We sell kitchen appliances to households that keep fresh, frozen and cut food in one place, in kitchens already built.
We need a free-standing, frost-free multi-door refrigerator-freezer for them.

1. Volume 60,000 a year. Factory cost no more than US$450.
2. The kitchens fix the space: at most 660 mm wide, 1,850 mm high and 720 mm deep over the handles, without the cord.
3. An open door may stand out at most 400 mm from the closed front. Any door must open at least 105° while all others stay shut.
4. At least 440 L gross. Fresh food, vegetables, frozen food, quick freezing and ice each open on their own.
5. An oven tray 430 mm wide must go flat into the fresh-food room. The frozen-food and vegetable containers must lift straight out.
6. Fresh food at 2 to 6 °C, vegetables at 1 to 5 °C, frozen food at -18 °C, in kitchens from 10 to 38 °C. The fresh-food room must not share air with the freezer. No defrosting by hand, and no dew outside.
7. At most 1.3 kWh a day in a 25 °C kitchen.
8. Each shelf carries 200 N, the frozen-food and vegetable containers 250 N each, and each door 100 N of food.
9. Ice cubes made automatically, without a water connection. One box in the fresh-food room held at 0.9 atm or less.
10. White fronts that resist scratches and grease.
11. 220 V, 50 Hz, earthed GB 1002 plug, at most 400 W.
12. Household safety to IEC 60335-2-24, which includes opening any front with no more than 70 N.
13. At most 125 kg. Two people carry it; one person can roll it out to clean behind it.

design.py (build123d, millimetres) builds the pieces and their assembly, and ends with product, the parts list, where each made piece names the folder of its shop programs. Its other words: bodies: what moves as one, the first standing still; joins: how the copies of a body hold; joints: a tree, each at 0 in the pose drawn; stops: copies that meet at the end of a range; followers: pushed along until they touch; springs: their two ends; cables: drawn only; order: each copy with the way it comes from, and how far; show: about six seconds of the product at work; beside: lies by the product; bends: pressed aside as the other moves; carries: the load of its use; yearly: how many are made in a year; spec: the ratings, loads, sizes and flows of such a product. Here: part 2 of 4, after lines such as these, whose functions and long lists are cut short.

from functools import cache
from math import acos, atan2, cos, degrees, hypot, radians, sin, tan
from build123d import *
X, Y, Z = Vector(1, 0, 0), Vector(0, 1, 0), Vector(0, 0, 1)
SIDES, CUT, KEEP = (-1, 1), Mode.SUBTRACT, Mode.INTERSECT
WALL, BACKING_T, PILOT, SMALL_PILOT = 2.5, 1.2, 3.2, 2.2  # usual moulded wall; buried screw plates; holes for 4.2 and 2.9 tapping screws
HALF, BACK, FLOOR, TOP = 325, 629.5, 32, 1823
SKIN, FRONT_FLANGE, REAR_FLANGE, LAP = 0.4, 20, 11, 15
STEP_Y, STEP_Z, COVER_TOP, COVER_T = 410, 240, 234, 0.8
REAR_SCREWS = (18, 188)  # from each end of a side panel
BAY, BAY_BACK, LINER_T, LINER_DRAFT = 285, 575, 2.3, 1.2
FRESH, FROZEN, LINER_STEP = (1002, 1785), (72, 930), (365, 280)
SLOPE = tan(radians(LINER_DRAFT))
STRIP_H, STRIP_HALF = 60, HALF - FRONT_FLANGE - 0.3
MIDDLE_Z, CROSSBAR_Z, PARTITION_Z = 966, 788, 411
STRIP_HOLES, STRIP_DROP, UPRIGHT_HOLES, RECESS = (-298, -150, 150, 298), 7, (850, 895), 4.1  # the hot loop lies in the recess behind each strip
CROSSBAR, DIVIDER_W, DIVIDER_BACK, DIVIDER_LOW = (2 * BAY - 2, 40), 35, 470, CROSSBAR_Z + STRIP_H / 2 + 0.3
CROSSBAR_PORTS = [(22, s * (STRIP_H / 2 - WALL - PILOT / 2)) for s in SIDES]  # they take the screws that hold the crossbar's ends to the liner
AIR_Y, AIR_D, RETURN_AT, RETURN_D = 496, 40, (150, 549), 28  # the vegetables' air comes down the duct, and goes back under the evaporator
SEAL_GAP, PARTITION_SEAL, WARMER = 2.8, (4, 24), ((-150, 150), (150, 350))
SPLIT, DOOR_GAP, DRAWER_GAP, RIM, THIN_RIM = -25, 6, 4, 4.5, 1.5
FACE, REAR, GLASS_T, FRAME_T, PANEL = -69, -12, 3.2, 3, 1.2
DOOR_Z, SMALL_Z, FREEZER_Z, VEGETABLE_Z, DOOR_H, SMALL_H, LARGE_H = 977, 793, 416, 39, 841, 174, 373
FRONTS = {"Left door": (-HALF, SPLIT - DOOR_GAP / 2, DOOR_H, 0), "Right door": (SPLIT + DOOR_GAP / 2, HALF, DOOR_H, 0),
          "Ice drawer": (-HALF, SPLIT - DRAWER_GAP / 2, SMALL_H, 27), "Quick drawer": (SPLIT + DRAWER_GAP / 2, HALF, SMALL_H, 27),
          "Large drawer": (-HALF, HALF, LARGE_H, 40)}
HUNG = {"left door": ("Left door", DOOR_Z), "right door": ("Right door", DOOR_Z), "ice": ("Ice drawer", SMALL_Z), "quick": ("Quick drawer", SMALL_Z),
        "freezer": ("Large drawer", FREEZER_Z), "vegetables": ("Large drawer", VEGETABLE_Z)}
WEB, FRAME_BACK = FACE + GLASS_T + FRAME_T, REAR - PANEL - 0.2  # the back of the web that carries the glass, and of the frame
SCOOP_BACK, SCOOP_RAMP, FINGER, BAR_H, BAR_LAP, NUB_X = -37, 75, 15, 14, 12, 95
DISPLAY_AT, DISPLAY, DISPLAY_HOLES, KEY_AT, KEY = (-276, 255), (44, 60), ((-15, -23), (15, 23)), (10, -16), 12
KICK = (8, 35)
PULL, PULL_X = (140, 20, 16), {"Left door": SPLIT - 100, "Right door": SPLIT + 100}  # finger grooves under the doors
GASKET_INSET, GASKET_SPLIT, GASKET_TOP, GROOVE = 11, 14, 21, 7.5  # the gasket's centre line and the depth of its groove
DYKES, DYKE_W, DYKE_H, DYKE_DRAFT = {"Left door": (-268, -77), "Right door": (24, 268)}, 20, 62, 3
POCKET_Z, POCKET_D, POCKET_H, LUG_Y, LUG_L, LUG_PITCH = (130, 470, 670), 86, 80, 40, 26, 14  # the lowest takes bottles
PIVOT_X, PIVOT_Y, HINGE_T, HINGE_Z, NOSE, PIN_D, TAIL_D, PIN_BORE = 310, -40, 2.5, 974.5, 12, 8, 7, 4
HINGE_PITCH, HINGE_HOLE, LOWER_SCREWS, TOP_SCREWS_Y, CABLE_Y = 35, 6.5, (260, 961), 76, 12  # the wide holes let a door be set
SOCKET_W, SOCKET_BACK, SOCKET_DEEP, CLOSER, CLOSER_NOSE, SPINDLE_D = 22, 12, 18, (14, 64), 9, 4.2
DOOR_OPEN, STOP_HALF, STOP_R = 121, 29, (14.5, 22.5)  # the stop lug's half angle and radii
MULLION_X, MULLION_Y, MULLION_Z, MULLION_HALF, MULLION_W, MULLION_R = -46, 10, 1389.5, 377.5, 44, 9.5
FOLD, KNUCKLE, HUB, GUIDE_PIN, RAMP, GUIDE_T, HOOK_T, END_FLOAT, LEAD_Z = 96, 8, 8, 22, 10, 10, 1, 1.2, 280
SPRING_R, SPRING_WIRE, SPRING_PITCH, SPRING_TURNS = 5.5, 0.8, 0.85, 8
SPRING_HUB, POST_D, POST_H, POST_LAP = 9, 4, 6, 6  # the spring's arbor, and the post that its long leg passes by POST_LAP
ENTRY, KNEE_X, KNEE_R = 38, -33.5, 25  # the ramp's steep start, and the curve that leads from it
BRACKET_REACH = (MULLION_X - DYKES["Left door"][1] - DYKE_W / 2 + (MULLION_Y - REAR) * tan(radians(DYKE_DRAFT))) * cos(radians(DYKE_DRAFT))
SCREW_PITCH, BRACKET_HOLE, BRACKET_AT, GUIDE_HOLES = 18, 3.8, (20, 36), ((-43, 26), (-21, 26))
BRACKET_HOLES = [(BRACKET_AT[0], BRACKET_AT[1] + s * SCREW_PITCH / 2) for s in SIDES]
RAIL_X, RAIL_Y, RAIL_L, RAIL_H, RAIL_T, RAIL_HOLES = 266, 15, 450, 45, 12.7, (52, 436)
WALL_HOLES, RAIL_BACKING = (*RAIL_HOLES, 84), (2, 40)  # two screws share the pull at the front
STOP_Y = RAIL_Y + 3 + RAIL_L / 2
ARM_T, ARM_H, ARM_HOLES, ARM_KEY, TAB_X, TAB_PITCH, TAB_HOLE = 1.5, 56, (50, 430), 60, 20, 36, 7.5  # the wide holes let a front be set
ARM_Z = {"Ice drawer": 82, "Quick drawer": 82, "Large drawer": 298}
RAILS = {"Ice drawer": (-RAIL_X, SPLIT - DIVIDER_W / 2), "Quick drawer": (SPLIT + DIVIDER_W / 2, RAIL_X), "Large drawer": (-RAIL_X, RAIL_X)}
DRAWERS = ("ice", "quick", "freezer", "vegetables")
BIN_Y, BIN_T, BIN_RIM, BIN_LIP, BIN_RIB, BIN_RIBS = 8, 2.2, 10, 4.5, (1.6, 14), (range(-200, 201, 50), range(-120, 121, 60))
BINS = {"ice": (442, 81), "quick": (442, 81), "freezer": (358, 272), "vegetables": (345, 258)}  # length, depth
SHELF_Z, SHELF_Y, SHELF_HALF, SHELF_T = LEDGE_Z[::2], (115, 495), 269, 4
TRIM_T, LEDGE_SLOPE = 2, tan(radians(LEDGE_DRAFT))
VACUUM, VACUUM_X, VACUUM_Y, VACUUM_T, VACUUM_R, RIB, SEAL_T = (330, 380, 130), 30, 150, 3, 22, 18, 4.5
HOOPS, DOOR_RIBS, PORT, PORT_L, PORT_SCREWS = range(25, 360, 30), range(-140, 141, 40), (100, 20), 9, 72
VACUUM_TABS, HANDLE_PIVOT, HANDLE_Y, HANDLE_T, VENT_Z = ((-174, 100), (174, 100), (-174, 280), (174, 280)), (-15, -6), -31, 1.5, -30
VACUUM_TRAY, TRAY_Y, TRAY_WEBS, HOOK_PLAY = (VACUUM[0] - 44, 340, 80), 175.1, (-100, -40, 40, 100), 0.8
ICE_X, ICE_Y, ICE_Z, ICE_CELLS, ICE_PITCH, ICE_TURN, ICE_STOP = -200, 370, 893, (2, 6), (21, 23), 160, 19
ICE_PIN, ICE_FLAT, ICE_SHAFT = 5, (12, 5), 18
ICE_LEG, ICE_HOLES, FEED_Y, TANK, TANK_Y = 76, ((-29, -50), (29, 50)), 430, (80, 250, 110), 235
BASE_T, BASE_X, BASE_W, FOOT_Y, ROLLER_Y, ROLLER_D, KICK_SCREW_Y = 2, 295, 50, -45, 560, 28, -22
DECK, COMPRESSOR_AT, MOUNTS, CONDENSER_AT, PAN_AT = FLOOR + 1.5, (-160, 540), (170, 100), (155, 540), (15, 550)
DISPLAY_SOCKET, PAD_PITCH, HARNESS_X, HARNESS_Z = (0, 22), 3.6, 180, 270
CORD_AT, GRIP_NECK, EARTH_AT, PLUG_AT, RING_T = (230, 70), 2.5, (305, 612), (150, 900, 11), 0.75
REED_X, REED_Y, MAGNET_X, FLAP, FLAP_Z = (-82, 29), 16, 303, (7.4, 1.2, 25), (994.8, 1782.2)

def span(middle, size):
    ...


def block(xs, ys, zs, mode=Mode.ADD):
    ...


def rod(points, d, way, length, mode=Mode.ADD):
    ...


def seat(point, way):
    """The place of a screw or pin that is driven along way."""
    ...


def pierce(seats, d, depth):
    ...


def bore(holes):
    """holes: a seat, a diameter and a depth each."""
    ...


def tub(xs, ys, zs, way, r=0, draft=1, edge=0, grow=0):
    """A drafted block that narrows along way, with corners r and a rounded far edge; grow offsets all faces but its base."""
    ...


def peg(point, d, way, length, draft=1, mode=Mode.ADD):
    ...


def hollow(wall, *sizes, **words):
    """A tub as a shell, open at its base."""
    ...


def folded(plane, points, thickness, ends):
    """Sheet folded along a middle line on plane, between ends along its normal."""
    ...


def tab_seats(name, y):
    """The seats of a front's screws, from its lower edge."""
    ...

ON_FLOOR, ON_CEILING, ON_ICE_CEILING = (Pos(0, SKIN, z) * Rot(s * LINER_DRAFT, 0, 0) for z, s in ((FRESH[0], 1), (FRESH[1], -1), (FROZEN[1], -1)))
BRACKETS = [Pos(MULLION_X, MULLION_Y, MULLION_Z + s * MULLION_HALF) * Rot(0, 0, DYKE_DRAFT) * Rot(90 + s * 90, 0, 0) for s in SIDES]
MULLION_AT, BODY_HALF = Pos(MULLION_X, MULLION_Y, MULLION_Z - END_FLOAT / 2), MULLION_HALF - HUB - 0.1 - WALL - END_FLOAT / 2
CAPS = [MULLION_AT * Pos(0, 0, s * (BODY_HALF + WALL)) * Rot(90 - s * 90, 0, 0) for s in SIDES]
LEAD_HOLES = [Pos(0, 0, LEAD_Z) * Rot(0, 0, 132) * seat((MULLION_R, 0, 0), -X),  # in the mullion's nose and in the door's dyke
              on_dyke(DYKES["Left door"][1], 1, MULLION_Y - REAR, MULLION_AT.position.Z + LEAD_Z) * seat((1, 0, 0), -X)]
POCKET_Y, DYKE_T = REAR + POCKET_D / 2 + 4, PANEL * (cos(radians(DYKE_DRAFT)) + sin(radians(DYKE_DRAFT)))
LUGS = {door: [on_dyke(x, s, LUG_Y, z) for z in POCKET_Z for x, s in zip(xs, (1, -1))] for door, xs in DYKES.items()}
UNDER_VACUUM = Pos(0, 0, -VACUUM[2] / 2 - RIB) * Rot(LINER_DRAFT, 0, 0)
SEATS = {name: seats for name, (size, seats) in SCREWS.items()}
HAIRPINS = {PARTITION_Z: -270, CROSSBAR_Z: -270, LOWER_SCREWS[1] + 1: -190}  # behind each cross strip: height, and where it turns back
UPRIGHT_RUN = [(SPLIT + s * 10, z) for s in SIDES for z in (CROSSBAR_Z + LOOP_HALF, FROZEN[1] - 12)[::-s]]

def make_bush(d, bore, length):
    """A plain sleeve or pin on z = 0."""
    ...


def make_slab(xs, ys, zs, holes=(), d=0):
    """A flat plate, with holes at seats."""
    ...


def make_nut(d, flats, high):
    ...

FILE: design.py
def make_rail_backing(holes=WALL_HOLES):
    return make_slab((-RAIL_BACKING[0], 0), (RAIL_Y, RAIL_Y + RAIL_L), span(0, RAIL_BACKING[1]), [seat((0, y - SKIN, 0), -X) for y in holes], 3.3)


def make_screw_plate(long, wide, pilot):
    return make_slab(span(0, long), span(0, wide), (-BACKING_T, 0), [Pos(0, 0, 1)], pilot)

def make_flange_backing():
    """It gives two screws their thread behind a side panel's rear flange."""
    pitch = REAR_SCREWS[1] - REAR_SCREWS[0]
    return make_slab(span(0, 8), (-BACKING_T, 0), span(0, pitch + 16), [seat((0, 0, z), -Y) for z in span(0, pitch)], SMALL_PILOT)


CROSSBAR_HOLES = [(seat((x, SKIN, -STRIP_DROP), Y), SMALL_PILOT, 10) for x in STRIP_HOLES[1:3]]
CROSSBAR_HOLES += [(seat((x, SKIN, z), Y), d, RECESS) for x, z, d in [(HAIRPINS[CROSSBAR_Z], -STRIP_DROP, 11), *[(x, STRIP_H / 2 - 1, 6) for x, z in UPRIGHT_RUN[::2]]]]  # where the hot loop crosses rib and lip


def crossbar_room(long=CROSSBAR[0]):
    with BuildPart() as room:
        block(span(0, long), (SKIN + RECESS + WALL, SKIN + CROSSBAR[1] - WALL), span(0, STRIP_H - 2 * WALL))
        block(span(0, long), (0, SKIN + 10), span(-STRIP_DROP, 6), CUT)  # a rib for the strip's screws
        rod([(-long / 2, *port) for port in CROSSBAR_PORTS], PILOT + 2 * WALL, X, long, CUT)
    return room.part


def make_crossbar(holes=CROSSBAR_HOLES):
    """Its mitred ends bear on the liner's drafted walls, and are screwed through them before the foam."""
    with BuildPart() as bar:
        block((-BAY, BAY), (SKIN, SKIN + CROSSBAR[1]), span(0, STRIP_H))
        for zs in ((WALL - STRIP_H / 2, -STRIP_DROP - 3), (3 - STRIP_DROP, STRIP_H / 2 - WALL)):
            block((-BAY, BAY), (0, SKIN + RECESS), zs, CUT)
        add(crossbar_room(2 * BAY), mode=CUT)
        rod([(-BAY, *port) for port in CROSSBAR_PORTS], PILOT, X, 2 * BAY, CUT)
        for s in SIDES:
            split(bisect_by=Plane((s * BAY, 0, 0), z_dir=-X * s - Y * SLOPE))
        bore(holes)
        for place, d, depth in holes[2:]:  # the drill's point
            peg(place.position + Y * depth, d, Y, 0.29 * d, 59, CUT)
    return bar.part


DIVIDER_FACE = SKIN + RECESS
DIVIDER_RECESS = (span(SPLIT, DIVIDER_W - 4.4), (SKIN, DIVIDER_FACE), (CROSSBAR_Z, FROZEN[1] - 3), Y)


def make_divider():
    xs = span(SPLIT, DIVIDER_W)
    with BuildPart() as divider:
        block(xs, (SKIN, DIVIDER_BACK), (DIVIDER_LOW, FROZEN[1]))
        add([ON_ICE_CEILING * make_slab(xs, (-9, BACK), (0, 50)), tub(*DIVIDER_RECESS)], mode=CUT)
        for ys in ((DIVIDER_FACE + 2.2, 80), (82, 405), (407, DIVIDER_BACK - 2.2)):  # cross webs take the slide bolts' squeeze
            room = tub(span(SPLIT, DIVIDER_W - 4.4), ys, (DIVIDER_LOW, FROZEN[1]), Z, 3, 0.5)
            add(room - ON_ICE_CEILING * make_slab(xs, (-9, BACK), (-WALL, 50)), mode=CUT)
        add(tub(span(SPLIT, 6.2), (DIVIDER_FACE + 0.8, DIVIDER_FACE + 5.5), (UPRIGHT_HOLES[0] - 5, FROZEN[1] - 1), -Z, draft=0.55))  # a rib and bosses for the strip's screws
        for z in UPRIGHT_HOLES:
            peg((SPLIT, DIVIDER_FACE, z), 6.5, -Y, RECESS)
        pierce(SEATS["Slide bolt"], 4.5, 50)
        pierce(SEATS["Divider screw"], 4.5, 5)
        pierce(SEATS["Upright screw"], SMALL_PILOT, 11)
    return divider.part


def make_divider_core():
    return make_slab(span(SPLIT, DIVIDER_W - 4.4), (DIVIDER_FACE + 5.5, 45), (DIVIDER_LOW, FROZEN[1] - 4))


def partition_plan(inset, front):
    gap = SEAL_GAP + inset
    with BuildSketch() as plan:
        Polygon(*[(s * (BAY - gap - y * SLOPE), y) for s, y in ((1, front), (1, BAY_BACK - gap), (-1, BAY_BACK - gap), (-1, front))], align=None)
        fillet(plan.vertices().group_by(Axis.Y)[-1], 20 - gap)
    return plan.sketch

def partition_half(inset):
    with BuildPart() as half:
        extrude(partition_plan(inset, SKIN + RECESS + inset), amount=STRIP_H / 2 - inset, taper=0.6)
        rod([(0, AIR_Y, 0)], AIR_D, Z, STRIP_H, CUT)
        rod([(s * RETURN_AT[0], RETURN_AT[1], 0) for s in SIDES], RETURN_D, Z, STRIP_H, CUT)
    return half.part

def make_partition_shell():
    face = SKIN + RECESS + 1
    with BuildPart() as shell:
        add(partition_half(0))
        add(partition_half(WALL), mode=CUT)
        with BuildSketch(Plane.YZ):  # a lip over the hot loop
            Polygon((SKIN, STRIP_H / 2 - WALL + 0.1), (face, STRIP_H / 2 - WALL), (face, STRIP_H / 2), (SKIN, STRIP_H / 2), align=None)
        extrude(amount=BAY - 4, both=True)
        for x in STRIP_HOLES[1:3]:  # bosses for the strip's screws
            add(tub(span(x, 6.5), (face + 0.6, face + 5), (3, STRIP_H / 2 - 1), -Z, draft=0.6))
            peg((x, face, STRIP_DROP), 6.5, -Y, face - SKIN)
        rod([(x, 0, STRIP_DROP) for x in STRIP_HOLES[1:3]], SMALL_PILOT, Y, 11, CUT)
    return shell.part


def make_partition_core():
    with BuildPart() as core:
        add(partition_half(WALL))
        mirror(about=Plane.XY)
    return core.part


def make_partition_seal():
    """It runs round the partition's sides and back, and takes up the liner's scatter."""
    with BuildPart() as seal:
        extrude(partition_plan(-PARTITION_SEAL[0], 6) - partition_plan(0, 0), amount=PARTITION_SEAL[1] / 2, both=True)
    return seal.part


def make_vegetable_heater():
    """It keeps the vegetables from freezing in a cold kitchen."""
    return make_slab(*WARMER, (-STRIP_H / 2 - 1, -STRIP_H / 2))


def make_weld_nut():
    """DIN 929 M10, with its centring collar."""
    with BuildPart() as nut:
        add(make_nut(10, 17, 8))
        add(Pos(0, 0, 8) * make_bush(12.5, 10, 1.15))
    return nut.part


def make_base_rail():
    x, z = (BASE_W - BASE_T) / 2, FLOOR - BASE_T / 2
    with BuildPart() as rail:
        add(folded(Plane.XZ, [(-x, 6), (-x, z), (x, z), (x, 6)], BASE_T, (62, 6 - BACK)))
        rod([(0, FOOT_Y, FLOOR)], 12.6, -Z, 5, CUT)  # takes the collar of a weld nut DIN 929 M10
        rod([(0, KICK_SCREW_Y, FLOOR)], SMALL_PILOT, -Z, 5, CUT)
        rod([(0, p.position.Y, FLOOR) for p in SEATS["Base screw"][:2]], 4.5, -Z, 5, CUT)
        rod([(EARTH_AT[0] - BASE_X, EARTH_AT[1], FLOOR)], 4.5, -Z, 5, CUT)
        rod([(-BASE_W, ROLLER_Y, ROLLER_D / 2)], 6.2, X, 2 * BASE_W, CUT)
    return rail.part


def make_foot():
    with BuildPart() as foot:
        rod([(0, 0, 0)], 40, Z, 8)
        fillet(foot.edges().sort_by(Axis.Z)[-1], 2)
        add(Pos(0, 0, 8) * make_nut(9, 17, 6))
        rod([(0, 0, 8)], 10, Z, 29)
    return foot.part


def make_kick_plate():
    with BuildPart() as plate:
        hollow(3, (-HALF, HALF), (FACE, 30), KICK, Z, r=5, draft=0.6)
        block((-HALF, HALF), (-1, 30), KICK, CUT)
        pierce(SEATS["Kick screw"], 3.2, 5)
        rod([(s * BASE_X, FOOT_Y, KICK[1]) for s in SIDES], 12, -Z, 5, CUT)  # the feet's studs
    return plate.part


def make_compressor_base():
    """Two deep flanges span between the base rails."""
    z, front, back = (FLOOR + DECK) / 2, STEP_Y + 4, BACK - 4.5
    with BuildPart() as base:
        block(span(0, 2 * (HALF - REAR_FLANGE) - 2), (front + 3, back - 3), (FLOOR, DECK))
        add(folded(Plane.YZ, [(front, 12), (front, z), (back, z), (back, 12)], DECK - FLOOR, span(0, 2 * BASE_X - BASE_W - 12)))
        with BuildSketch(Plane.XY.offset(FLOOR)):  # air from under the cabinet, for when its back stands close to a wall
            with Locations((228, 530)):
                with GridLocations(1, 12, 1, 12):
                    SlotOverall(56, 6)
        extrude(amount=DECK - FLOOR, mode=CUT)
        pierce([p for name in ("Base", "Foot", "Pan", "Condenser", "Valve") for p in SEATS[name + " screw"]], PILOT, 6)
        pierce(SEATS["Earth screw"], 4.5, 6)
        pierce(SEATS["Mount screw"], 6.6, 3)
    return base.part


# Hinges
def make_top_hinge():
    with BuildPart() as hinge:
        with BuildSketch():
            with Locations((0, (PIVOT_Y + TOP_SCREWS_Y + HINGE_PITCH) / 2)):
                SlotCenterToCenter(TOP_SCREWS_Y + HINGE_PITCH - PIVOT_Y, 2 * NOSE, rotation=90)
        extrude(amount=HINGE_T)
        rod([(0, TOP_SCREWS_Y + k * HINGE_PITCH, 0) for k in (-1, 0, 1)], HINGE_HOLE, Z, HINGE_T, CUT)
        rod([(0, PIVOT_Y, 0)], TAIL_D + 0.1, Z, HINGE_T, CUT)
        rod([(0, CABLE_Y, 0)], 12, Z, HINGE_T, CUT)
    return hinge.part


def make_lower_hinge(side):
    """Built round the pin's foot on the cabinet's face; side is -1 for the left one."""
    with BuildPart() as hinge:
        add(folded(Plane.YZ, [(-HINGE_T / 2, -20.5), (-HINGE_T / 2, -HINGE_T / 2), (PIVOT_Y - NOSE, -HINGE_T / 2)], HINGE_T, (side * NOSE, -side * 92)))
        with BuildSketch():
            stop = PIVOT_Y + NOSE * tan(radians(DOOR_OPEN + STOP_HALF - 90))  # a radial edge stops the door
            Polygon((side * NOSE, 0), (side * NOSE, stop), (0, PIVOT_Y), (-side * NOSE, PIVOT_Y), (-side * 24, -24), (-side * 92, -18), (-side * 92, 0), align=None)
            with Locations((0, PIVOT_Y)):
                Circle(NOSE)
                Circle(TAIL_D / 2 + 0.05, mode=CUT)
        extrude(amount=-30, dir=Z, mode=KEEP)
        rod([(side * (LOWER_SCREWS[0] + k * HINGE_PITCH - PIVOT_X), 0, LOWER_SCREWS[1] - HINGE_Z) for k in (-1, 0, 1)], HINGE_HOLE, -Y, 4, CUT)
    return hinge.part


PIN_L, PIN_COLLAR, PIN_HEAD = 15, 12, 9.5


def make_hinge_pin():
    """Hollow for the display's cable; the tail is knurled against the closer's torque, and riveted over the plate."""
    with BuildPart() as pin:
        rod([(0, 0, 0)], PIN_COLLAR, Z, 1)
        rod([(0, 0, 0)], PIN_D, Z, PIN_L)
        rod([(0, 0, 0)], TAIL_D, -Z, HINGE_T)
        rod([(0, 0, -HINGE_T)], PIN_HEAD, -Z, 1)
        rod([(0, 0, PIN_L)], PIN_BORE, -Z, 2 * PIN_L, CUT)
    return pin.part


SOCKET = (span(0, SOCKET_W), (WEB - PIVOT_Y, SOCKET_BACK))


def make_door_bush(stop):
    """Pressed in until its tube stands on the socket's floor; the hinge shuts it in. The lower one is die-cast and greased."""
    with BuildPart() as bush:
        add(tub(*SOCKET, (-1.5, SOCKET_DEEP - 2), Z, 3, 0.6, grow=0.06))
        add(tub(span(0, SOCKET_W - 4), (SOCKET[1][0] + 2, SOCKET_BACK - 2), (0, SOCKET_DEEP), -Z, 1.5, 0.6), mode=CUT)
        peg((0, 0, 0), 12.2, Z, SOCKET_DEEP, 0.6)
        rod([(0, 0, 0)], PIN_D + 0.2, -Z, 2, CUT)
        peg((0, 0, SOCKET_DEEP), PIN_D + 0.54, -Z, SOCKET_DEEP, 0.54, CUT)
        if stop:  # meets the hinge's edge when the door is wide open
            with BuildSketch(Plane.XY.offset(-1.5)):
                Polygon(*[(s * r * sin(radians(STOP_HALF)), -r * cos(radians(STOP_HALF))) for s in SIDES for r in STOP_R[::-s]], align=None)
            extrude(amount=-1 - HINGE_T, taper=1)
    return bush.part


def closer_nose(play=0.2):
    """The square hole that keeps the closer from turning."""
    return make_slab(span(0, CLOSER_NOSE + play), span(0, CLOSER_NOSE + play), (SOCKET_DEEP, SOCKET_DEEP + 3))


def make_door_closer():
    with BuildPart() as closer:
        add(closer_nose(0))
        rod([(0, 0, SOCKET_DEEP + 3)], CLOSER[0], Z, CLOSER[1])
        rod([(0, 0, 0)], SPINDLE_D + 0.1, Z, 40.1, CUT)
    return closer.part


def make_hinge_cover():
    well = (0, TOP_SCREWS_Y + HINGE_PITCH, 10)
    with BuildPart() as cover:
        hollow(2, span(0, 30), (FACE + 2, TOP_SCREWS_Y + HINGE_PITCH + 20), (0, 10), Z, r=14.5, draft=2, edge=5)
        peg(well, 15, -Z, 10 - HINGE_T)  # a well for the hinge's last screw
        peg(well, 11, -Z, 8 - HINGE_T, mode=CUT)
        rod([well], 5.5, -Z, 10, CUT)
    return cover.part


# Fronts, each built up from its lower edge
def rims(name):
    return [RIM if abs(x) == HALF else THIN_RIM for x in FRONTS[name][:2]]


def scoop(name, grow, low):
    """The grip's hollow down to low; it runs out toward the cabinet's sides."""
    x0, x1, h, deep = FRONTS[name]
    left, right = ([(s * (HALF - RIM - 0.5 + grow), FACE - 5), (s * (HALF - RIM - 0.5 + grow), WEB + 5 + grow), (s * (HALF - SCOOP_RAMP), SCOOP_BACK + grow)] if abs(x) == HALF
                   else [(x + s * 9, FACE - 5), (x + s * 9, SCOOP_BACK + grow)] for x, s in zip((x0, x1), SIDES))
    with BuildPart() as cut:
        with BuildSketch(Plane.XY.offset(low)) as plan:
            Polygon(*right, *left[::-1], align=None)
            fillet([v for v in plan.vertices() if abs(abs(v.X) - HALF + SCOOP_RAMP) < 0.1], 80)
        extrude(amount=h + 1 - low, taper=-0.6)
    return cut.part


def pivot_x(name):
    return {"Left door": -PIVOT_X, "Right door": PIVOT_X}.get(name)


def openings(name):
    """Where the foam passes the frame's web and bonds the glass."""
    x0, x1, h, deep = FRONTS[name]
    across, up = 2 * int((x1 - x0 - 60) / 180), max(1, 2 * int((h - deep) / 190))
    return [((x0 + x1) / 2 + 90 * (i - (across - 1) / 2), WEB, (h - deep) / 2 + 90 * (k - (up - 1) / 2)) for i in range(across) for k in range(up)]


def post(name):
    """The foot of the hollow post that props the inner liner and takes the sprue."""
    x0, x1, h, deep = FRONTS[name]
    return (x0 + x1) / 2, FACE + GLASS_T, (h - deep) / 2


DISPLAY_POCKET = (span(DISPLAY_AT[0], DISPLAY[0] + 10), (WEB - FRAME_T, WEB + 9), span(DISPLAY_AT[1], DISPLAY[1] + 10), Y, 5)


@cache
def frame_room(name):
    # the inside of a frame
    x0, x1, h, deep = FRONTS[name]
    with BuildPart() as room:
        add(tub((x0 + FRAME_T, x1 - FRAME_T), (WEB, REAR - PANEL), (WALL, h - WALL), -Y, 2, 0.6))
        peg(post(name), 18, Y, REAR - PANEL - FACE - GLASS_T, 2, CUT)
        if deep:
            floor = h - deep - FINGER - FRAME_T
            add(split(scoop(name, FRAME_T, floor - 1), Plane((0, WEB, floor), z_dir=Z - Y * 0.012), mode=Mode.PRIVATE), mode=CUT)
        else:
            for z in (0, h):
                add(tub(span(pivot_x(name), SOCKET_W + 6), (WEB, PIVOT_Y + SOCKET_BACK + 3), span(z, 2 * SOCKET_DEEP + 6), Y, 4, 0.6), mode=CUT)
            add(tub(span(PULL_X[name], PULL[0] + 6), (WEB, WEB + PULL[1] + 3), span(0, 2 * PULL[2] + 6), Y, 4, 0.6), mode=CUT)
        if name == "Left door":
            add(tub(*DISPLAY_POCKET), mode=CUT)
    return room.part


def socket(name, z, way):
    return Pos(pivot_x(name), PIVOT_Y, z) * tub(*SOCKET, (0, way.Z * SOCKET_DEEP), way, 3, 0.6)


def door_grip(name):
    return tub(span(PULL_X[name], PULL[0]), (WEB, WEB + PULL[1]), (0, PULL[2]), Z, 3)


def grip_room(name):
    """The scoop, and the room for the fingers behind its lip."""
    x0, x1, h, deep = FRONTS[name]
    lip = make_slab(span(0, 2 * HALF), (FACE - 9, 0), (0, h - deep)) - tub((x0 + FRAME_T, x1 - FRAME_T), (WEB, 0), (h - deep - FINGER - 1, h - deep), -Z)
    return scoop(name, 0, h - deep - FINGER) - lip


def make_frame(name):
    x0, x1, h, deep = FRONTS[name]
    left, right = rims(name)
    with BuildPart() as frame:
        with BuildSketch() as plan:
            Polygon((x0, FRAME_BACK), (x0 + 0.6, FACE), (x1 - 0.6, FACE), (x1, FRAME_BACK), align=None)
            fillet([v for v in plan.vertices() if v.Y < FACE + 1 and abs(v.X) > HALF - 1], 2.5)
        extrude(amount=h)
        add(frame_room(name), mode=CUT)
        add(tub((x0 + left + 0.5, x1 - right - 0.5), (FACE, FACE + GLASS_T), (THIN_RIM, h + 9 if deep else h - THIN_RIM), Y, draft=2), mode=CUT)
        rod(openings(name), 50, -Y, FRAME_T, CUT)
        peg(post(name), 18 - 2 * FRAME_T, Y, FRAME_BACK - WEB, 2, CUT)
        if deep:
            add(grip_room(name), mode=CUT)
        else:
            add([socket(name, 0, Z), socket(name, h, -Z), door_grip(name), Pos(pivot_x(name), PIVOT_Y, 0) * closer_nose()], mode=CUT)
        if name == "Right door":  # the nub on the top edge
            add(tub(span(NUB_X, 8), (FACE + 2, FACE + 6), (h, h + 5), Z, 1.9, 10))
        if name == "Left door":  # the display's pocket and the way for its cable
            add(tub(*DISPLAY_POCKET, grow=-FRAME_T), mode=CUT)
            bosses = [(DISPLAY_AT[0] + x, WEB + 1.8, DISPLAY_AT[1] + z) for x, z in DISPLAY_HOLES]
            rod(bosses, 6, Y, 5)
            rod(bosses, SMALL_PILOT, Y, 8, CUT)
            add(tub(span(DISPLAY_AT[0], 5 * PAD_PITCH + 2), (WEB, WEB + 10), span(DISPLAY_AT[1] + DISPLAY_SOCKET[1], 6), Y, 2), mode=CUT)
            rod([(-PIVOT_X, PIVOT_Y, h - SOCKET_DEEP)], 5, -Z, 4, CUT)
    return frame.part


def make_glass(name):
    x0, x1, h, deep = FRONTS[name]
    left, right = rims(name)
    top = h - deep - (BAR_LAP + 1 if name == "Large drawer" else 0 if deep else THIN_RIM + 1.2)
    return make_slab((x0 + left + 1.7, x1 - right - 1.7), (FACE, FACE + GLASS_T), (THIN_RIM + 1.2, top))


BAR_HALF = HALF - RIM - 1


def make_grip_bar():
    """It caps the scoop's lip, whose top lies at z = 0."""
    with BuildPart() as bar:
        with BuildSketch(Plane.YZ):
            with BuildLine():
                Polyline((FACE + 1, -BAR_LAP), (FACE + GLASS_T, -BAR_LAP), (FACE + GLASS_T, 0), (WEB + 0.3, 0), (WEB + 0.3, -5), (WEB + 2, -5), (WEB + 2, BAR_H - BAR_LAP), (FACE + 1, BAR_H - BAR_LAP))
                ThreePointArc((FACE + 1, BAR_H - BAR_LAP), (FACE - 2, BAR_H / 2 - BAR_LAP), (FACE + 1, -BAR_LAP))
            make_face()
        extrude(amount=BAR_HALF, both=True)
    return bar.part


# Inner panels and foam of the fronts
def gasket_line(name):
    x0, x1, h, deep = FRONTS[name]
    xs = [s * PIVOT_X if abs(x) == HALF else SPLIT - s * GASKET_SPLIT for x, s in zip((x0, x1), SIDES)]
    return xs, (GASKET_INSET, h - (GASKET_TOP if deep else GASKET_INSET))


@cache
def panel_form(name, grow):
    """All that lies in front of an inner panel's visible side; grow gives its foam side."""
    x0, x1, h, deep = FRONTS[name]
    (a, b), (low, high) = gasket_line(name)
    y, wide = REAR + grow, 2.8 - grow
    with BuildPart() as form:
        block((x0 - 20, x1 + 20), (FACE, y), (-20, h + 20))
        if name in DYKES:
            add([tub(span(x, DYKE_W + 2 * grow), (y, REAR + DYKE_H + grow), (45 - grow, h - 48 + grow), Y, 9 + grow, DYKE_DRAFT, 5 + grow) for x in DYKES[name]])
            fillet([e for w in form.faces().filter_by(Axis.Y).sort_by(Axis.Y)[1].inner_wires() for e in w.edges()], 3 - grow)
        groove = tub((a - wide, b + wide), (y - GROOVE, y), (low - wide, high + wide), -Y, 3 - grow, 1)  # for the gasket's dart
        add(groove - tub((a + wide - 0.1, b - wide + 0.1), (y - GROOVE, y), (low + wide - 0.1, high - wide + 0.1), Y, 3 + grow, 1), mode=CUT)
        fillet(form.faces().filter_by(Axis.Y).sort_by(Axis.Y)[1].edges(), 1.5 - grow)
        fillet([e for e in form.edges().filter_by_position(Axis.Y, y - 0.01, y + 0.01) if min(abs(abs(e.center().X - (a + b) / 2) - (b - a) / 2), abs(abs(e.center().Z - (low + high) / 2) - (high - low) / 2)) < 6], 2.2 + grow)
    return form.part


def panel_holes(name):
    """Seat, diameter and depth of each hole that is pierced after forming."""
    if name not in DYKES:
        return [(p, 4.5, 7) for p in tab_seats(name, REAR + 1)]
    lugs = [(p * seat((1, s * LUG_PITCH / 2, -5), -X), 4, 7) for p in LUGS[name] for s in SIDES]
    return lugs + [(Pos(0, 0, -DOOR_Z) * p, 3.2, 7) for p in SEATS["Bracket screw"] + LEAD_HOLES[1:] if name == "Left door"]


def make_panel(name):
    x0, x1, h, deep = FRONTS[name]
    with BuildPart() as panel:
        add(panel_form(name, 0))
        add(panel_form(name, -PANEL), mode=CUT)
        block((x0 + 0.5, x1 - 0.5), (FACE, BACK), (0.5, h - 0.5), KEEP)
        bore(panel_holes(name))
    return panel.part


def make_front_foam(name):
    x0, x1, h, deep = FRONTS[name]
    with BuildPart() as foam:
        add(frame_room(name))
        if name in DYKES:
            block((x0 + 20, x1 - 20), (REAR - PANEL, REAR + DYKE_H), (20, h - 20))
        add(panel_form(name, -PANEL), mode=KEEP)
        rod(openings(name), 50, -Y, FRAME_T)
        if deep:
            pierce([hole[0] for hole in panel_holes(name)], PILOT, 14)
        else:
            add(tub(span(pivot_x(name), CLOSER[0] + 1), (WEB, PIVOT_Y + CLOSER[0] / 2), (SOCKET_DEEP, SOCKET_DEEP + CLOSER[1] + 4), Y, draft=0.6), mode=CUT)
    return foam.part


# The gaskets' section: flat face, magnet chamber, thin bellows and dart
# The dart's two barbs wedge deep in a straight groove; a groove with a neck wouldn't leave the forming tool
SQUEEZE, BED = 0.4, 0.6  # how far it is squeezed against the cabinet and the liner
GASKET_SKIN, MAGNET = 0.8, (2.5, 8.8)
MAGNET_Y = SQUEEZE - GASKET_SKIN - MAGNET[0] / 2


def gasket_section():
    with BuildSketch() as section:
        half = [(SQUEEZE, 6.4), (-0.2, 7), (-4.2, 7), (-7.4, 2), (-10.6, 7), (REAR - BED, 7), (REAR - BED, 2.3), (-15.6, 2.3), (-15.6, 3.3), (-17.2, 2.2), (-17.2, 3.3), (-19.1, 1.4)]
        Polygon(*half, *[(u, -v) for u, v in half[::-1]], align=None)
        with Locations((MAGNET_Y, 0)):
            Rectangle(MAGNET[0], MAGNET[1] - 0.1, mode=CUT)  # the magnet's chamber
        half = [(-3.9, 6.3), (-7.4, 0.85), (-10.9, 6.3)]
        Polygon(*half, *[(u, -v) for u, v in half[::-1]], align=None, mode=CUT)  # the bellows
    return section.sketch


def make_gasket(length):
    """One mitred side of a gasket; length is on its centre line."""
    with BuildPart() as gasket:
        with BuildSketch(Plane.YZ):
            add(gasket_section())
        extrude(amount=length / 2 + 7, both=True)
        for s in SIDES:
            split(bisect_by=Plane((s * length / 2, 0, 0), z_dir=Z - X * s))
    return gasket.part


def make_magnet(length):
    return make_slab(span(0, length - 12), span(MAGNET_Y, MAGNET[0]), span(0, MAGNET[1]))


def make_flap():
    """The flaps of the two doors meet, and close the gap past each end of the mullion."""
    return make_slab(*[span(0, size) for size in FLAP])


def make_door_magnet():
    """It works the reed switch over or behind it."""
    return make_slab((-DYKE_T - 5, -DYKE_T), span(0, 15), (-25, 0))


def gasket_sides(front):
    """Length and places of a front's cross and upright gasket strips."""
    name, z = HUNG[front]
    (a, b), (low, high) = gasket_line(name)
    return [(b - a, [Pos((a + b) / 2, 0, z + at) * Rot(0, turn, 0) for at, turn in ((low, 180), (high, 0))]),
            (high - low, [Pos(at, 0, z + (low + high) / 2) * Rot(0, turn, 0) for at, turn in ((a, -90), (b, 90))])]


GASKETS = {"Left": (0, "left door", "ice"), "Right": (0, "right door", "quick"), "Wide": (0, "freezer", "vegetables"),
           "Tall": (1, "left door", "right door"), "Short": (1, "ice", "quick"), "Medium": (1, "freezer", "vegetables")}


def gasket_length(kind):
    return gasket_sides(GASKETS[kind][1])[GASKETS[kind][0]][0]


def strips(kind, make):
    piece = make(gasket_length(kind))
    return [p * piece for front in GASKETS[kind][1:] for p in gasket_sides(front)[GASKETS[kind][0]][1]]


# Door pockets and their lugs
STUD_D, STUD_L, STUD_HEAD = 3.8, 7, 7


def make_lug(grip=0):
    """Its top lies at z = 0 and its back on x = 0; its studs are staked over a liner as thick as grip."""
    with BuildPart() as lug:
        add(tub((0, 9), span(0, LUG_L), (-10, 0), X, 3, 0.6))
        add(tub((2, 9), span(0, LUG_L - 4), (-8, -2), -X, 1.5), mode=CUT)
        for y in span(0, LUG_PITCH):
            peg((0, y, -5), STUD_D, -X, grip or STUD_L, 0.6)
            if grip:
                rod([(-grip, y, -5)], STUD_HEAD, -X, (STUD_L - grip) * ((STUD_D - 0.1) / STUD_HEAD) ** 2)
    return lug.part

def make_pocket(door):
    wide = DYKES[door][1] - DYKES[door][0] - DYKE_W - 16
    with BuildPart() as pocket:
        add(tub(span(0, wide + 15), span(0, POCKET_D + 7), (0, WALL), Z, 6))
        add(tub(span(0, wide), span(0, POCKET_D), (-POCKET_H, 0), -Z, 10, edge=5))
        for s in SIDES:  # ribs that hook over the lugs
            for k in SIDES:
                add(tub(span(s * (wide / 2 + 2), 8), span(REAR + LUG_Y - POCKET_Y + k * (LUG_L / 2 + 1.8), 2), (-12, 0), -Z))
        add(tub(span(0, wide), span(0, POCKET_D), (-POCKET_H, WALL), -Z, 10, edge=5, grow=-WALL), mode=CUT)
    return pocket.part

# Mullion
def mullion_section(inset=0):
    with BuildSketch() as section:
        Circle(MULLION_R - inset)
        Rectangle(MULLION_W - inset, 2 * (MULLION_R - inset), align=(Align.MIN, Align.CENTER))
    return section.sketch


CORE_HALF = BODY_HALF - 9


def make_mullion_body(holes=LEAD_HOLES[:1]):
    with BuildPart() as body:
        extrude(mullion_section() - mullion_section(2), amount=BODY_HALF, both=True)
        bore([(p, 3.2, 4) for p in holes])
    return body.part


def make_mullion_heater():
    """It lies inside, behind the steel face, and keeps that above the dew point."""
    return make_slab((2, MULLION_W - 4), (2 - MULLION_R, 2.5 - MULLION_R), span(0, 2 * CORE_HALF))


def make_mullion_core():
    with BuildPart() as core:
        extrude(mullion_section(2), amount=CORE_HALF, both=True)
    return core.part


def make_mullion_face():
    return make_slab((0, MULLION_W - 1), (-MULLION_Y, -MULLION_R), span(0, 2 * BODY_HALF))


def make_mullion_cap():
    high = HUB + 4.5
    with BuildPart() as cap:
        extrude(mullion_section(), amount=-WALL, dir=Z)
        extrude(mullion_section(2.05) - mullion_section(3.6), amount=-WALL - 3, dir=Z)
        peg((0, 0, 0), 9.5, -Z, WALL + 9)
        add(tub((KNUCKLE + 0.5, MULLION_W), span(0, 2 * MULLION_R), (0, high), Z, draft=0.5))  # a baffle, and the stop when folded
        add(tub((KNUCKLE + 2.3, MULLION_W - 1.8), span(0, 2 * MULLION_R - 3.6), (0, high), -Z), mode=CUT)
        peg((GUIDE_PIN, 0, 0), 10, Z, high)
        peg((GUIDE_PIN, 0, high), 6.04, -Z, high - 3, 0.55, CUT)
        peg((0, 0, -WALL - 9), 5.47, Z, WALL + 9, 0.55, CUT)
    return cap.part


def spring_path():
    """The torsion spring's tip on the baffle, the coil's two ends, its tip on the bracket, and the coil's angle."""
    tips = [(KNUCKLE + 0.5 - SPRING_WIRE / 4, -7.5), (3.4 - BRACKET_REACH + SPRING_WIRE / 4, -7.5)]
    first, last = (round(degrees(atan2(y, x) - s * acos(SPRING_R / hypot(x, y)))) for (x, y), s in zip(tips, SIDES))
    angle = 360 * SPRING_TURNS + (last - first) % 360
    zs = (SPRING_WIRE / 2, SPRING_WIRE / 2 + SPRING_PITCH * angle / 360)
    ends = [Vector(SPRING_R * cos(radians(a)), SPRING_R * sin(radians(a)), z) for a, z in zip((first, last), zs)]
    legs = [Z.cross(end).normalized() * s * (hypot(*tip) ** 2 - SPRING_R ** 2) ** 0.5 for end, tip, s in zip(ends, tips, SIDES)]
    return ends[0] + legs[0], *ends, ends[1] + legs[1], angle


def make_mullion_spring():
    """It folds the mullion; the coils are drawn as a ring."""
    tip, first, last, other, angle = spring_path()
    with BuildPart() as spring:
        add(make_bush(2 * SPRING_R + SPRING_WIRE + 0.02, 2 * SPRING_R - SPRING_WIRE, last.Z + SPRING_WIRE / 2 + 0.01).moved(Pos(0, 0, -0.005)))
        for a, b in ((first, tip), (last, other)):
            rod([a], SPRING_WIRE, b - a, (b - a).length)
    return spring.part


def spring_post():
    """The foot of the post that the spring's long leg lies against, on the upper bracket."""
    last, tip = spring_path()[2:4]
    way = (tip - last).normalized()
    place = CAPS[1] * Pos(tip - way * POST_LAP - Z.cross(way) * (POST_D + SPRING_WIRE) / 2)
    x, y, z = (BRACKETS[1].inverse() * place).position
    return x, y, 0


def make_mullion_bracket(end):
    """end is -1 for the lower one; the upper one carries the spring."""
    ys = (end * KNUCKLE, -end * 27)
    with BuildPart() as bracket:
        add(tub((-BRACKET_REACH - 3, 3 - BRACKET_REACH), ys, (-3, 52), Z, draft=0.5))
        block((-BRACKET_REACH - 4, -BRACKET_REACH), ys, (-3, 52), CUT)
        block((-BRACKET_REACH, 0), span(0, 2 * KNUCKLE), (-3, 0))
        rod([(0, 0, 0)], 2 * KNUCKLE, -Z, 3)
        peg((0, 0, 0), SPRING_HUB if end > 0 else 7.4, Z, HUB)
        if end > 0:
            peg(spring_post(), POST_D, Z, POST_H)
        peg((0, 0, HUB), 5.05, Z, 10, 0.55)
        peg((0, 0, -3), 3, Z, 9, mode=CUT)
        rod([(-BRACKET_REACH, -end * y, z) for y, z in BRACKET_HOLES], BRACKET_HOLE, X, 4, CUT)
    return bracket.part


def beside_pin(x, gap):
    """A point beside the way of the mullion's pin, as the door shuts."""
    return x, MULLION_Y - SKIN + gap / cos(radians(RAMP)) + (x - MULLION_X - GUIDE_PIN) * tan(radians(RAMP))


def make_mullion_guide():
    """Its curved ramp meets the pin as the door shuts, and spreads the mullion."""
    knee = beside_pin(KNEE_X, 3)
    with BuildPart() as guide:
        with BuildSketch() as plan:
            Polygon((-52, knee[1] - (KNEE_X + 52) * tan(radians(ENTRY))), knee, beside_pin(-12, 3), (-12, 36), (-52, 36), align=None)
            corners = plan.vertices().sort_by_distance((*knee, 0))
            fillet(corners[1:], 3)
            fillet(plan.vertices().sort_by_distance((*knee, 0))[0], KNEE_R)
        extrude(amount=-GUIDE_T, taper=1)
        extrude(offset(plan.sketch, -2.2, mode=Mode.PRIVATE), amount=2.2 - GUIDE_T, taper=1, mode=CUT)
        for x, y in GUIDE_HOLES:
            peg((x, y, -GUIDE_T), 7, Z, GUIDE_T)
            peg((x, y, -GUIDE_T), 3.4, Z, GUIDE_T, 0.55, CUT)
    return guide.part


def make_guide_hook():
    """It stands in front of the pin, and so peels the mullion off the gasket's magnet as the door opens."""
    with BuildPart() as hook:
        with BuildSketch(Plane.XY.offset(-GUIDE_T)) as plan:
            Polygon((-48, 20), (-18, 20), beside_pin(-18, -3.5), beside_pin(-28, -3.5), (-28, 1.6), (-10, 1.6), (-10, 32), (-48, 32), align=None)
            fillet(plan.vertices(), 1)
        extrude(amount=-HOOK_T)
        rod([(x, y, -GUIDE_T) for x, y in GUIDE_HOLES], 3.2, -Z, HOOK_T, CUT)
    return hook.part


# Slides, bins and shelves
def make_rail_holder():
    """A wedge that gives a slide a square seat on the liner's drafted wall."""
    sizes = ((-22, 0), (RAIL_Y, RAIL_Y + RAIL_L), span(0, RAIL_H))
    with BuildPart() as holder:
        hollow(WALL, *sizes, X, r=5, draft=0.5)
        for y in WALL_HOLES:
            peg((-1, y, 0), 9.5, -X, 21, 0.5)
        split(bisect_by=Plane((RAIL_X - BAY, SKIN, 0), z_dir=X - Y * SLOPE))
        rod([(0, y, 0) for y in WALL_HOLES], 4.5, -X, 22, CUT)
    return holder.part


def make_slide(member):
    """The cabinet, middle or drawer member of a ball slide 45 x 450; its balls and closing spring aren't drawn."""
    ys, front, middle = (RAIL_Y, RAIL_Y + RAIL_L), (RAIL_Y, STOP_Y - RAIL_L / 2), (STOP_Y, STOP_Y + 3)
    bars = [[((0, 11), RAIL_H, Mode.ADD), ((1.2, 9.8), 42.6, CUT), ((9.8, 11), 38, CUT)],
            [((5.2, 9.8), 42.6, Mode.ADD), ((6.4, 8.6), 34, CUT), ((8.6, 9.8), 28, CUT)],
            [((6.4, 8.6), 34, Mode.ADD), ((8.6, RAIL_T), 27, Mode.ADD), ((6.4, 8.6), 12, CUT)]]
    stops = [[((1.2, 5), front, 24)], [((1.6, 5.2), middle, 24), ((6.4, 7.6), front, 8)], []]
    with BuildPart() as rail:
        for xs, high, mode in bars[member]:
            block(xs, ys, span(0, high), mode)
        for xs, where, high in stops[member]:
            block(xs, where, span(0, high))
        block((1.2, 5.2), middle, span(0, 10), CUT)  # passes the screws' heads
        rod([(0, y, 0) for y in (ARM_HOLES if member == 2 else WALL_HOLES)], (4.5, 10, 4.5)[member], X, RAIL_T, CUT)
        if member == 2:
            rod([(0, y, 0) for y in ARM_HOLES], 10, X, RAIL_T - 1.2, CUT)
    return rail.part


def make_slide_catch():
    """The slide's sprung catch: it gives as the drawer is first pushed in, and then stops it."""
    with BuildPart() as catch:
        with BuildSketch():
            Polygon((6.7, STOP_Y), (7.5, STOP_Y), (8.6, STOP_Y + 25), (8.6, STOP_Y + 40), (7.8, STOP_Y + 40), (7.8, STOP_Y + 25), align=None)
        extrude(amount=4, both=True)
    return catch.part


def make_drawer_arm(drop=0, up=1):
    """drop: how far its tab and gusset run down the front; up is -1 for a right arm, which is fitted upside down."""
    mid, half = ARM_T / 2, ARM_H / 2
    with BuildPart() as arm:
        add(folded(Plane.XY, [(TAB_X + 10, REAR + mid), (mid, REAR + mid), (mid, RAIL_L)], ARM_T, (up * half, -up * (half + drop))))
        if drop:
            with BuildSketch(Plane.YZ):
                Polygon(*[(y, -up * z) for y, z in ((130, half), (RAIL_L, half), (RAIL_L, half + drop), (25, half + drop))[::-up]], align=None)
            extrude(amount=ARM_T, mode=CUT)
        rod([(0, y, 0) for y in ARM_HOLES], 4.2, X, ARM_T, CUT)
        rod([(TAB_X, REAR, up * z) for z in (TAB_PITCH / 2, -TAB_PITCH / 2 - drop)], TAB_HOLE, Y, ARM_T, CUT)
        for s in (up,) if drop else SIDES:  # notches for the bin's keys
            block((0, ARM_T), span(ARM_KEY, 4), span(s * half, 10), CUT)
    return arm.part


def make_arm_backing(drop=0):
    return make_slab(span(TAB_X, 24), (REAR - PANEL - BACKING_T, REAR - PANEL), span(0, ARM_H + drop), [seat((TAB_X, REAR, z), -Y) for z in span(0, TAB_PITCH + drop)], PILOT)


def make_tray(wide, long, deep, rim=BIN_RIM, keys=None):
    """An open bin; the underside of its rim lies on z = 0."""
    with BuildPart() as tray:
        add(tub(span(0, wide + 2 * rim), span(0, long + 2 * rim), (0, BIN_T), Z, 12))
        add(tub(span(0, wide), span(0, long), (-deep, 0), -Z, 22, 1.5, 10))
        if keys:  # they cross the arms' notches from wall to lip, and the lip hooks over the arm
            add([tub(span(s * ((wide + rim) / 2 - 1), rim), span(keys, 3), (-BIN_LIP, 0), -Z) for s in SIDES])
            add([tub(span(s * (wide / 2 + rim - BIN_T / 2), BIN_T), span(0, long - 10), (-BIN_LIP, 0), -Z) for s in SIDES])
        add(tub(span(0, wide), span(0, long), (-deep, BIN_T), -Z, 22, 1.5, 10, -BIN_T), mode=CUT)
    return tray.part


def bin_place(drawer):
    name, z = HUNG[drawer]
    return Pos(sum(RAILS[name]) / 2, BIN_Y + BINS[drawer][0] / 2, z + ARM_Z[name] + ARM_H / 2)


def bin_width(drawer):
    return RAILS[HUNG[drawer][0]][1] - RAILS[HUNG[drawer][0]][0] - 2 * (RAIL_T + ARM_T + 3.5)


ICE_NOTCH = (span(ICE_X - sum(RAILS["Ice drawer"]) / 2 + 5, 90), span(BINS["ice"][0] / 2, 30), (-42, 5))


def make_bin(drawer):
    with BuildPart() as box:
        add(make_tray(bin_width(drawer), *BINS[drawer], keys=ARM_KEY - BIN_Y - BINS[drawer][0] / 2))
        if drawer == "ice":  # its back passes under the ice maker
            add(tub(*ICE_NOTCH, -Z), mode=CUT)
        if drawer in DRAWERS[2:]:  # ribs under the floor, round the sprue
            long, deep = BINS[drawer]
            zs = (1 - deep, -deep - BIN_RIB[1])
            add([tub(span(x, BIN_RIB[0]), span(0, long - 34), zs, -Z, draft=0.6) for x in BIN_RIBS[0]] + [tub(span(0, bin_width(drawer) - 34), span(y, BIN_RIB[0]), zs, -Z, draft=0.6) for y in BIN_RIBS[1]])
            peg((0, 0, -deep), 4.5, -Z, BIN_RIB[1])
    return box.part


def make_upper_tray():
    return make_tray(bin_width("freezer") - 7, 180, 90, 10)


PAN_SIZE, PAN_T = (200, 380), 0.8


def make_freezing_tray():
    with BuildPart() as tray:
        add(pan_form(0))
        add(pan_form(-PAN_T), mode=CUT)
        add(tub(*[span(0, size + 16) for size in PAN_SIZE], (-20, PAN_T), Z, 28, 0), mode=KEEP)
    return tray.part


def pan_form(grow):
    """All that lies above the freezing tray's underside; grow gives its upper side."""
    with BuildPart() as form:
        block(*[span(0, size + 80) for size in PAN_SIZE], (-grow, 20))
        add(tub(*[span(0, size + grow * 1.15) for size in PAN_SIZE], (-10 - grow, -grow), -Z, 20 + grow * 0.58, 30, 5 + grow))
        fillet(form.faces().filter_by(Axis.Z).sort_by(Axis.Z)[1].inner_wires()[0].edges(), 4 - grow)
    return form.part


def make_shelf():
    return make_slab((-SHELF_HALF, SHELF_HALF), SHELF_Y, (0, SHELF_T))


def make_shelf_trim():
    """At the front its hollow foot makes up for the ledges' draft; at the rear it is turned over, and the foot is a back stop."""
    xs, foot = (-SHELF_HALF, SHELF_HALF), (SHELF_Y[1] - SHELF_Y[0] - 10.5) * LEDGE_SLOPE
    with BuildPart() as trim:
        block(xs, (-3.5, 12), (-TRIM_T - foot, SHELF_T + TRIM_T))
        fillet(trim.edges().filter_by(Axis.X).group_by(Axis.Y)[0], 2)
        block(xs, (-1.5, 12), (0, SHELF_T), CUT)
        block(xs, (-1.5, 10), (-foot, -TRIM_T), CUT)
    return trim.part


# Vacuum compartment, built round the middle of its mouth
VACUUM_BOX = (span(0, VACUUM[0]), (0, VACUUM[1]), span(0, VACUUM[2]), Y)
VACUUM_FLANGE, EAR_Z = VACUUM[0] / 2 + 8, HANDLE_PIVOT[1] - 1  # the hooks bear past the handle's pivot, so that the seal can't open them


def make_vacuum_box():
    words, x, flat = dict(r=VACUUM_R, draft=LINER_DRAFT, edge=10), VACUUM_TABS[1][0], VACUUM[0] / 2 - VACUUM_R
    with BuildPart() as foot:
        block((flat, x + 7), span(0, 14), (0, VACUUM_T))
        block((flat, flat + 14), span(0, WALL), (0, RIB + 18))
        block((x, x + 7), span(0, 4.5), (0, VACUUM_T), CUT)
        rod([(x, 0, 0)], 4.5, Z, VACUUM_T, CUT)
    with BuildPart() as box:
        add(tub(*VACUUM_BOX, **words))
        add(tub(span(0, 2 * VACUUM_FLANGE), (0, VACUUM_T), span(0, VACUUM[2] + 15), Y, 10))
        block(span(0, 2 * VACUUM_FLANGE + 16), (0, VACUUM_T), (EAR_Z, EAR_Z + 16))  # ears for the handle's hooks
        for y in HOOPS:  # they bear 0.15 bar
            wide, high = (VACUUM[k] / 2 - y * SLOPE + RIB for k in (0, 2))
            add([tub((s * flat, s * wide), span(y, 2.8), span(0, 2 * high), X * s, draft=0.6) for s in SIDES]
                + [tub(span(0, 2 * flat + 4), span(y, 2.6), (s * (high - RIB - 2), s * high), Z * s, draft=0.6) for s in SIDES])
        add([UNDER_VACUUM * Pos(0, y, 0) * Rot(0, 0, 180 * (x < 0)) * foot.part for x, y in VACUUM_TABS])
        add(tub(*VACUUM_BOX, **words, grow=-VACUUM_T), mode=CUT)
        for a, b in [(a, b) for a in SIDES for b in SIDES]:  # the door lands on these before the seal is crushed
            peg((a * VACUUM[0] / 2, 0, b * (VACUUM[2] / 2 - 1)), 6, -Y, 0.6 * SEAL_T)
        for at, z, d in [(0, 0, 4.5), (*PORT, 11), *[(at, PORT[1], 6.5) for at in span(PORT[0], PORT_SCREWS)]]:  # sprue, port and the pump's bosses
            peg((at, VACUUM[1], z), d, Y, PORT_L)
        peg((PORT[0], VACUUM[1] + PORT_L, PORT[1]), 6.25, -Y, PORT_L + VACUUM_T, 0.55, CUT)
        rod([(at, VACUUM[1] + PORT_L, PORT[1]) for at in span(PORT[0], PORT_SCREWS)], SMALL_PILOT, -Y, PORT_L, CUT)
    return box.part


def make_vacuum_seal():
    with BuildPart() as seal:
        with BuildSketch(Plane.XZ):
            RectangleRounded(VACUUM[0] + 10, VACUUM[2] + 10, VACUUM_R + 5)
            RectangleRounded(VACUUM[0] - 4, VACUUM[2] - 4, VACUUM_R - 2, mode=CUT)
        extrude(amount=SEAL_T)
    return seal.part


TRAY_AT = Pos(0, TRAY_Y, RIB + VACUUM_T + VACUUM_TRAY[2])


def door_wings():
    """They centre the door in the box's mouth before the hooks reach its flange."""
    half = VACUUM[0] / 2 - VACUUM_T - 0.5
    with BuildPart() as wings:
        with BuildSketch():
            Polygon((half - 14, -4), (half, -4), (half - 0.4, 14), (half - 12, 36), (half - 13, 36), align=None)
            mirror(about=Plane.YZ)
        extrude(amount=2, both=True)
        add(tub(span(0, VACUUM[0]), (-4, 37), span(0, 2.6), Y, draft=0.6), mode=KEEP)
    return wings.part


def make_vacuum_door():
    sizes = (span(0, 2 * VACUUM_FLANGE - 1), (-24, -3), span(0, VACUUM[2] + 12), Y)
    with BuildPart() as door:
        hollow(VACUUM_T, *sizes, r=10, draft=0.5)
        add([tub(span(x, 2.2), (-22, -5), span(0, VACUUM[2] + 8), -Y, draft=0.6) for x in DOOR_RIBS])
        wall = UNDER_VACUUM * TRAY_AT * tub(span(0, VACUUM_TRAY[0]), span(0, VACUUM_TRAY[1]), (-VACUUM_TRAY[2], 0), -Z, 22, 1.5)
        add([tub(span(x, 2.2), (-4, 12), (-48, 12), Y, draft=0.6) - wall for x in TRAY_WEBS])  # they are welded to the tray's front wall
        add(door_wings())
        peg((0, -5, VENT_Z), 6.5, -Y, 17)
        rod([(0, 0, VENT_Z)], 3, -Y, 22, CUT)  # the vent
        rod([(x, *HANDLE_PIVOT) for x in (-VACUUM_FLANGE, VACUUM_FLANGE - 5)], 4.1, X, 5, CUT)
    return door.part


def make_vacuum_tray():
    return make_tray(*VACUUM_TRAY, 6)


def make_vacuum_handle():
    x, y = VACUUM_FLANGE + HOOK_PLAY + HANDLE_T / 2, HANDLE_Y - HANDLE_T / 2
    with BuildPart() as handle:
        add(folded(Plane.XY, [(-x, 12), (-x, y), (x, y), (x, 12)], HANDLE_T, (-40, 12)))
        with BuildSketch(Plane.YZ):  # a hook with a lead-in on each arm
            Polygon((-40, -40), (-22, -40), (-12, -24), (12, -21), (12, 2), (5, 2), (VACUUM_T, EAR_Z + 3), (VACUUM_T, EAR_Z - 4), (-4, EAR_Z - 4), (-8, 2), (-40, 2), align=None)
            with Locations(HANDLE_PIVOT):
                Circle(2.1, mode=CUT)
        extrude(amount=VACUUM[0], both=True, mode=KEEP)
        rod([(0, 0, VENT_Z)], 5, -Y, 40, CUT)
    return handle.part


def make_vent_plug():
    with BuildPart() as plug:
        rod([(0, HANDLE_Y, VENT_Z)], 10, Y, 10)
        rod([(0, HANDLE_Y, VENT_Z)], 5, -Y, HANDLE_T)
        peg((0, HANDLE_Y - HANDLE_T, VENT_Z), 6.4, -Y, 2.5, 25)
    return plug.part


def make_vacuum_pump():
    """Its spigot carries an O-ring."""
    x, y, z = PORT[0], VACUUM[1] + PORT_L, PORT[1]
    with BuildPart() as pump:
        block(span(x, 60), (y, y + 28), span(z, 28))
        add(make_slab(span(x, PORT_SCREWS + 10), (y, y + 2), span(z, 10), [seat((at, y + 2, z), -Y) for at in span(x, PORT_SCREWS)], 3.2))
        rod([(x, y, z)], 6, -Y, 8)
        rod([(x, y + 9, z)], 3, -Y, 17, CUT)
    return pump.part


# Ice maker, built round the middle of the tray's axis
ICE_TRAY = (ICE_CELLS[0] * ICE_PITCH[0] + 2, ICE_CELLS[1] * ICE_PITCH[1] + 2)


def make_ice_tray():
    outside, inside = (tub(span(0, ICE_PITCH[0] - 1), span(0, ICE_PITCH[1] - 1), (-15, 1), -Z, 6, 12, grow=grow) for grow in (0, -1.3))
    with BuildPart() as tray:
        block(span(0, ICE_TRAY[0]), span(0, ICE_TRAY[1]), (-1, 1))
        add(tub(span(0, ICE_TRAY[0]), span(0, ICE_TRAY[1]), (1, 5), Z))  # a rim, so that the water runs into every cell
        add(tub(span(0, ICE_TRAY[0] - 3), span(0, ICE_TRAY[1] - 3), (1, 5), -Z), mode=CUT)
        with GridLocations(*ICE_PITCH, *ICE_CELLS):
            add(outside)
            add(inside, mode=CUT)
        block(span(0, ICE_FLAT[0]), (ICE_TRAY[1] / 2 - 1, ICE_LEG + 8), span(0, ICE_FLAT[1]))  # the flat that the drive turns
        rod([(x, 1 - ICE_TRAY[1] / 2, 0) for x in (0, ICE_STOP)], ICE_PIN, -Y, 9)  # the second is stopped in the bracket's slot, so that the tray twists
    return tray.part
